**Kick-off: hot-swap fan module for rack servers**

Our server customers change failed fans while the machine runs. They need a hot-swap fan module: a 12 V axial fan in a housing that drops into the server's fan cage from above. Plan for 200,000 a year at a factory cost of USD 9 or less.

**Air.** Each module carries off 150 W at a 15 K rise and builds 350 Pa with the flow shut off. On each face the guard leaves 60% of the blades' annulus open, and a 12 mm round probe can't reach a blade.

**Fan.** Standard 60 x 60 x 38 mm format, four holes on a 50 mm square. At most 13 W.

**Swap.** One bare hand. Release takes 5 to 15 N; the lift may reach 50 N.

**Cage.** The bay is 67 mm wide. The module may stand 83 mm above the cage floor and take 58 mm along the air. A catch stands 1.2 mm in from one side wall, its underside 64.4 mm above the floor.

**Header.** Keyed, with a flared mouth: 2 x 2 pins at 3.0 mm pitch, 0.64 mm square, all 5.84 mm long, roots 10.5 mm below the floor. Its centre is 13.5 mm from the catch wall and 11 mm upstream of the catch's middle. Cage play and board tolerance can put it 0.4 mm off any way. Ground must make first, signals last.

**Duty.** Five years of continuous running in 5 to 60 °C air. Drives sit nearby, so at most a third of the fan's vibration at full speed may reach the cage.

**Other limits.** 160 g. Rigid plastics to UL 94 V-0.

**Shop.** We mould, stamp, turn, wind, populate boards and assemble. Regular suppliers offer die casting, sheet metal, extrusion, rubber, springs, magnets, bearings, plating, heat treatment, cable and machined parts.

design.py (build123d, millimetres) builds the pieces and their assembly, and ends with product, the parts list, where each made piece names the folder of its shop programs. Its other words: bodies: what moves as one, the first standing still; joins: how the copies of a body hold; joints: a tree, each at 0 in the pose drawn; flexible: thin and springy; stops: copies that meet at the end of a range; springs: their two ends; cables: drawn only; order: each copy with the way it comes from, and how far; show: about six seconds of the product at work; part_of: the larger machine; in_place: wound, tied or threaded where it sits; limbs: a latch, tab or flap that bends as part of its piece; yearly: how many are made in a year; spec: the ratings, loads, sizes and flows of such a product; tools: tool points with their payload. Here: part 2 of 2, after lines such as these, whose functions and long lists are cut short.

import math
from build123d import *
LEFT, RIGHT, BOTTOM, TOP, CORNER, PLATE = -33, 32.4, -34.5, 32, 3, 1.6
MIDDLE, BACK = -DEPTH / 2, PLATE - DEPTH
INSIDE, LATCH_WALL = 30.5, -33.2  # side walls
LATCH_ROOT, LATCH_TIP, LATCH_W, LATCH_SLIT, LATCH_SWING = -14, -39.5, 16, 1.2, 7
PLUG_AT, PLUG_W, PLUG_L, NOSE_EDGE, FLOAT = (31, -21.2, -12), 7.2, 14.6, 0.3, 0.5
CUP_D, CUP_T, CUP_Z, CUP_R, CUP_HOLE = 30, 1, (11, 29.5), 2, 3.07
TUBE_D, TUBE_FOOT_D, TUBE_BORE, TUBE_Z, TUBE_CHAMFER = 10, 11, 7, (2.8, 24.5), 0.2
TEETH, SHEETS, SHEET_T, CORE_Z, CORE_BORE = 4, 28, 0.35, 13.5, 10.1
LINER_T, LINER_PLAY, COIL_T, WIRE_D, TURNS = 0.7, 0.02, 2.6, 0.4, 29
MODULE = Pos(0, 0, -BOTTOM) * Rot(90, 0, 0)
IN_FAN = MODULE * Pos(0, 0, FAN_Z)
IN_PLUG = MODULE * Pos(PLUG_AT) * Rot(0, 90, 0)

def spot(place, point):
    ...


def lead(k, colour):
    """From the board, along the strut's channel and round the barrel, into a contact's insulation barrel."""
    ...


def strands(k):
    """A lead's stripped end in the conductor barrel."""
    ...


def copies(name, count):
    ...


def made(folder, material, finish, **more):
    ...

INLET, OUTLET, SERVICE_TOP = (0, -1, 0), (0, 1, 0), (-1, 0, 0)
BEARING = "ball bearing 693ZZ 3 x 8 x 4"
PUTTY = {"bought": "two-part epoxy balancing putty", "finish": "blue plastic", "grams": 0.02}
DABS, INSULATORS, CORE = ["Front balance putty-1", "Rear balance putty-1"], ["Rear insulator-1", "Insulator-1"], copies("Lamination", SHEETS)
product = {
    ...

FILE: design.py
    "pieces": {
        "Carrier": made("carrier", "PC-ABS V0", "#c8622a plastic"),
        "Cover": made("cover", "PC-ABS V0", "#262e32 plastic"),
        "Rear guard": made("rear_guard", "PC-ABS V0", "#262e32 plastic"),
        "Isolator": made("isolator", "TPE", "black rubber"),
        "Plug housing": made("plug_housing", "PA6 V0", "#8a959a plastic"),
        "Contact": made("contact", "phosphor bronze", "gold", flexible=True, set=True),
        "Fan frame": made("fan_frame", "PBT-GF30 V0", "black plastic"),
        "Bearing tube": made("bearing_tube", "brass C360", "brass"),
        "Label": made("label", "PET", "white plastic"),
        "Circuit board": made("circuit_board", "FR4", "green plastic"),
        "Lamination": made("lamination", "electrical steel M270-35A", "steel"),
        "Insulator": made("insulator", "PA6 V0", "white plastic"),
        "Rear insulator": made("rear_insulator", "PA6 V0", "white plastic"),
        "Impeller": made("impeller", "PBT-GF30 V0", "black plastic", set=True),
        "Shaft": made("shaft", "stainless steel 420", "stainless steel"),
        "Rotor cup": made("rotor_cup", "steel DC01", "zinc steel"),
        "Preload spring": made("preload_spring", "stainless steel 304", "stainless steel"),
        "Winding": {"bought": f"enamelled copper wire {WIRE_D}, grade 1, 4 x {TURNS} turns, for fan 60 x 38 12 V 11.76 W 46.5 CFM 420 Pa", "material": "copper", "finish": "copper", "grams": 5.3},
        "Terminal pin": {"bought": "tinned terminal pin 0.8 x 6, one end knurled to 0.95", "material": "brass C260", "finish": "tin", "grams": 0.03},
        "Ring magnet": {"bought": "bonded NdFeB ring magnet 27.9 x 24.9 x 15, four poles, Br 0.48 T", "finish": "dark grey paint", "grams": 9.3},
        "Front balance putty": PUTTY,
        "Rear balance putty": PUTTY,
        "Bearing outer ring": {"bought": BEARING, "material": "bearing steel 100Cr6", "finish": "steel", "grams": 0.6},
        "Bearing inner ring": {"bought": BEARING, "material": "bearing steel 100Cr6", "finish": "steel", "grams": 0.25},
        "Retaining clip": {"bought": "circlip DIN 471 3 x 0.4", "material": "spring steel", "finish": "blackened steel", "grams": 0.02, "flexible": True},
    },
    "bodies": {"module": ["Carrier-1"], "plug": ["Plug housing-1", *copies("Contact", 4)],
               "rotor": ["Impeller-1", "Shaft-1", "Rotor cup-1", "Ring magnet-1", *DABS, "Preload spring-1", "Retaining clip-1", *copies("Bearing inner ring", 2)]},
    "joins": [
        ["Cover-1", "Carrier-1", "snap"], ["Cover-1", "Rear guard-1", "snap"], ["Rear guard-1", "Carrier-1", "snap"],
        *[[c, "Fan frame-1", "snap"] for c in copies("Isolator", 8)],
        *[[c, "Plug housing-1", "snap"] for c in copies("Contact", 4)],
        ["Fan frame-1", "Bearing tube-1", "overmould"], ["Label-1", "Fan frame-1", "glue"],
        *[[c, "Bearing tube-1", "glue"] for c in CORE], *[[a, b, "press"] for a, b in zip(CORE, CORE[1:])],
        *[["Winding-1", c, "tie"] for c in INSULATORS],
        *[[c, other, how] for c in copies("Terminal pin", 2) for other, how in (("Rear insulator-1", "press"), ("Winding-1", "solder"), ("Circuit board-1", "solder"))],
        ["Impeller-1", "Shaft-1", "overmould"], ["Rotor cup-1", "Impeller-1", "press"], ["Impeller-1", "Rotor cup-1", "stake"], ["Ring magnet-1", "Rotor cup-1", "glue"],
        ["Rotor cup-1", "Shaft-1", "press"], *[[c, "Impeller-1", "glue"] for c in DABS], ["Retaining clip-1", "Shaft-1", "snap"],
    ],
    "joints": [{"name": "spin", "type": "hinge", "on": "module", "moves": "rotor", "at": spot(IN_FAN, (0, 0, CORE_Z)), "axis": INLET},
               {"name": "float", "type": "slide", "on": "module", "moves": "plug", "at": spot(IN_PLUG, (0, 0, 0)), "axis": OUTLET, "range": [-FLOAT, FLOAT]}],
    "limbs": [{"name": "latch", "of": "Carrier-1", "box": [[LATCH_TIP - 1, BOTTOM, MIDDLE - LATCH_W / 2 - 0.3], [LATCH_ROOT, -INSIDE + 0.1, MIDDLE + LATCH_W / 2 + 0.3]],
               "at": spot(MODULE, (LATCH_ROOT, (LATCH_WALL - INSIDE) / 2, MIDDLE)), "axis": OUTLET, "range": [0, LATCH_SWING]}],
    "stops": [{"joint": "latch", "at": LATCH_SWING, "between": ["latch", "Cover-1"]},
              {"joint": "float", "at": -FLOAT, "between": ["Plug housing-1", "Carrier-1"]},
              {"joint": "float", "at": FLOAT, "between": ["Plug housing-1", "Rear guard-1"]}],
    "springs": [{"copy": "Preload spring-1", "from": ["rotor", spot(IN_FAN, (0, 0, TUBE_Z[1]))], "to": ["rotor", spot(IN_FAN, (0, 0, CUP_Z[1] - CUP_T))]}],
    "cables": [lead(k, colour) for k, colour in enumerate(("black", "red", "yellow", "blue"))] + [strands(k) for k in range(4)],
    "order": [
        {"group": "stator", "steps": [
            {"put": CORE[:1]},
            *[{"put": [c], "from": INLET, "travel": 2} for c in CORE[1:]],  # stacked and locked in the die
            {"put": ["Insulator-1"], "from": INLET, "travel": 10},
            {"put": ["Rear insulator-1"], "from": OUTLET, "travel": 10},
            {"put": copies("Terminal pin", 2), "from": OUTLET, "travel": 10},
            {"put": ["Winding-1"], "in_place": "wound"},
            {"put": ["Circuit board-1"], "from": OUTLET, "travel": 10}]},
        {"group": "rotor", "steps": [
            {"put": ["Shaft-1"]},
            {"put": ["Impeller-1"], "from": INLET, "travel": 30},  # moulded round the shaft
            *[{"put": [c], "from": OUTLET, "travel": 35} for c in ("Rotor cup-1", "Ring magnet-1")],
            *[{"put": [c], "from": side, "travel": 5} for c, side in zip(DABS, (INLET, OUTLET))],  # the rotor is spun and balanced in two planes to G6.3, 0.1 g mm in each
            {"put": ["Preload spring-1"], "from": OUTLET, "travel": 35}]},
        {"group": "fan", "steps": [
            {"put": ["Bearing tube-1"]},
            {"put": ["Fan frame-1"], "from": OUTLET, "travel": 45},  # moulded round the tube
            {"put": ["@stator"], "from": INLET, "travel": 40},
            {"put": ["Bearing outer ring-1", "Bearing inner ring-1"], "from": OUTLET, "travel": 15},
            {"put": ["Bearing outer ring-2", "Bearing inner ring-2"], "from": INLET, "travel": 25},
            {"put": ["@rotor"], "from": INLET, "travel": 45},
            {"put": ["Retaining clip-1"], "from": OUTLET, "travel": 10},  # over a cone, with the rotor held in against its spring
            {"put": ["Label-1"], "from": OUTLET, "travel": 10},
            {"put": copies("Isolator", 8)[:4], "from": INLET, "travel": 10},
            {"put": copies("Isolator", 8)[4:], "from": OUTLET, "travel": 10}]},
        {"group": "plug", "steps": [{"put": ["Plug housing-1"]}, {"put": copies("Contact", 4), "from": SERVICE_TOP, "travel": 20}]},
        {"put": ["Carrier-1"]},
        {"put": ["@fan"], "from": OUTLET, "travel": 50},
        {"put": ["@plug"], "from": OUTLET, "travel": 45},  # hangs on the fan's leads and goes in with it
        {"put": ["Rear guard-1"], "from": OUTLET, "travel": 50},
        {"put": ["Cover-1"], "from": SERVICE_TOP, "travel": 20},
    ],
    "show": [{"move": {"spin": 2160}, "seconds": 4.5, "steady": True}, {"move": {"latch": LATCH_SWING}, "seconds": 0.8}, {"move": {"latch": 0}, "seconds": 0.7}],
    "spec": {
        "volts": 12, "watts": 11.76, "grams": 137,
        "mates": [["Fan frame-1", "fan 60"]],
        "swap": {"pull": SERVICE_TOP, "grip": "Cover-1", "release": "latch", "tools": False},
        "air": {"in": INLET, "watts": 150, "rise": 15},
        "amps": {c: 0.98 for c in copies("Contact", 2)},
    },
}
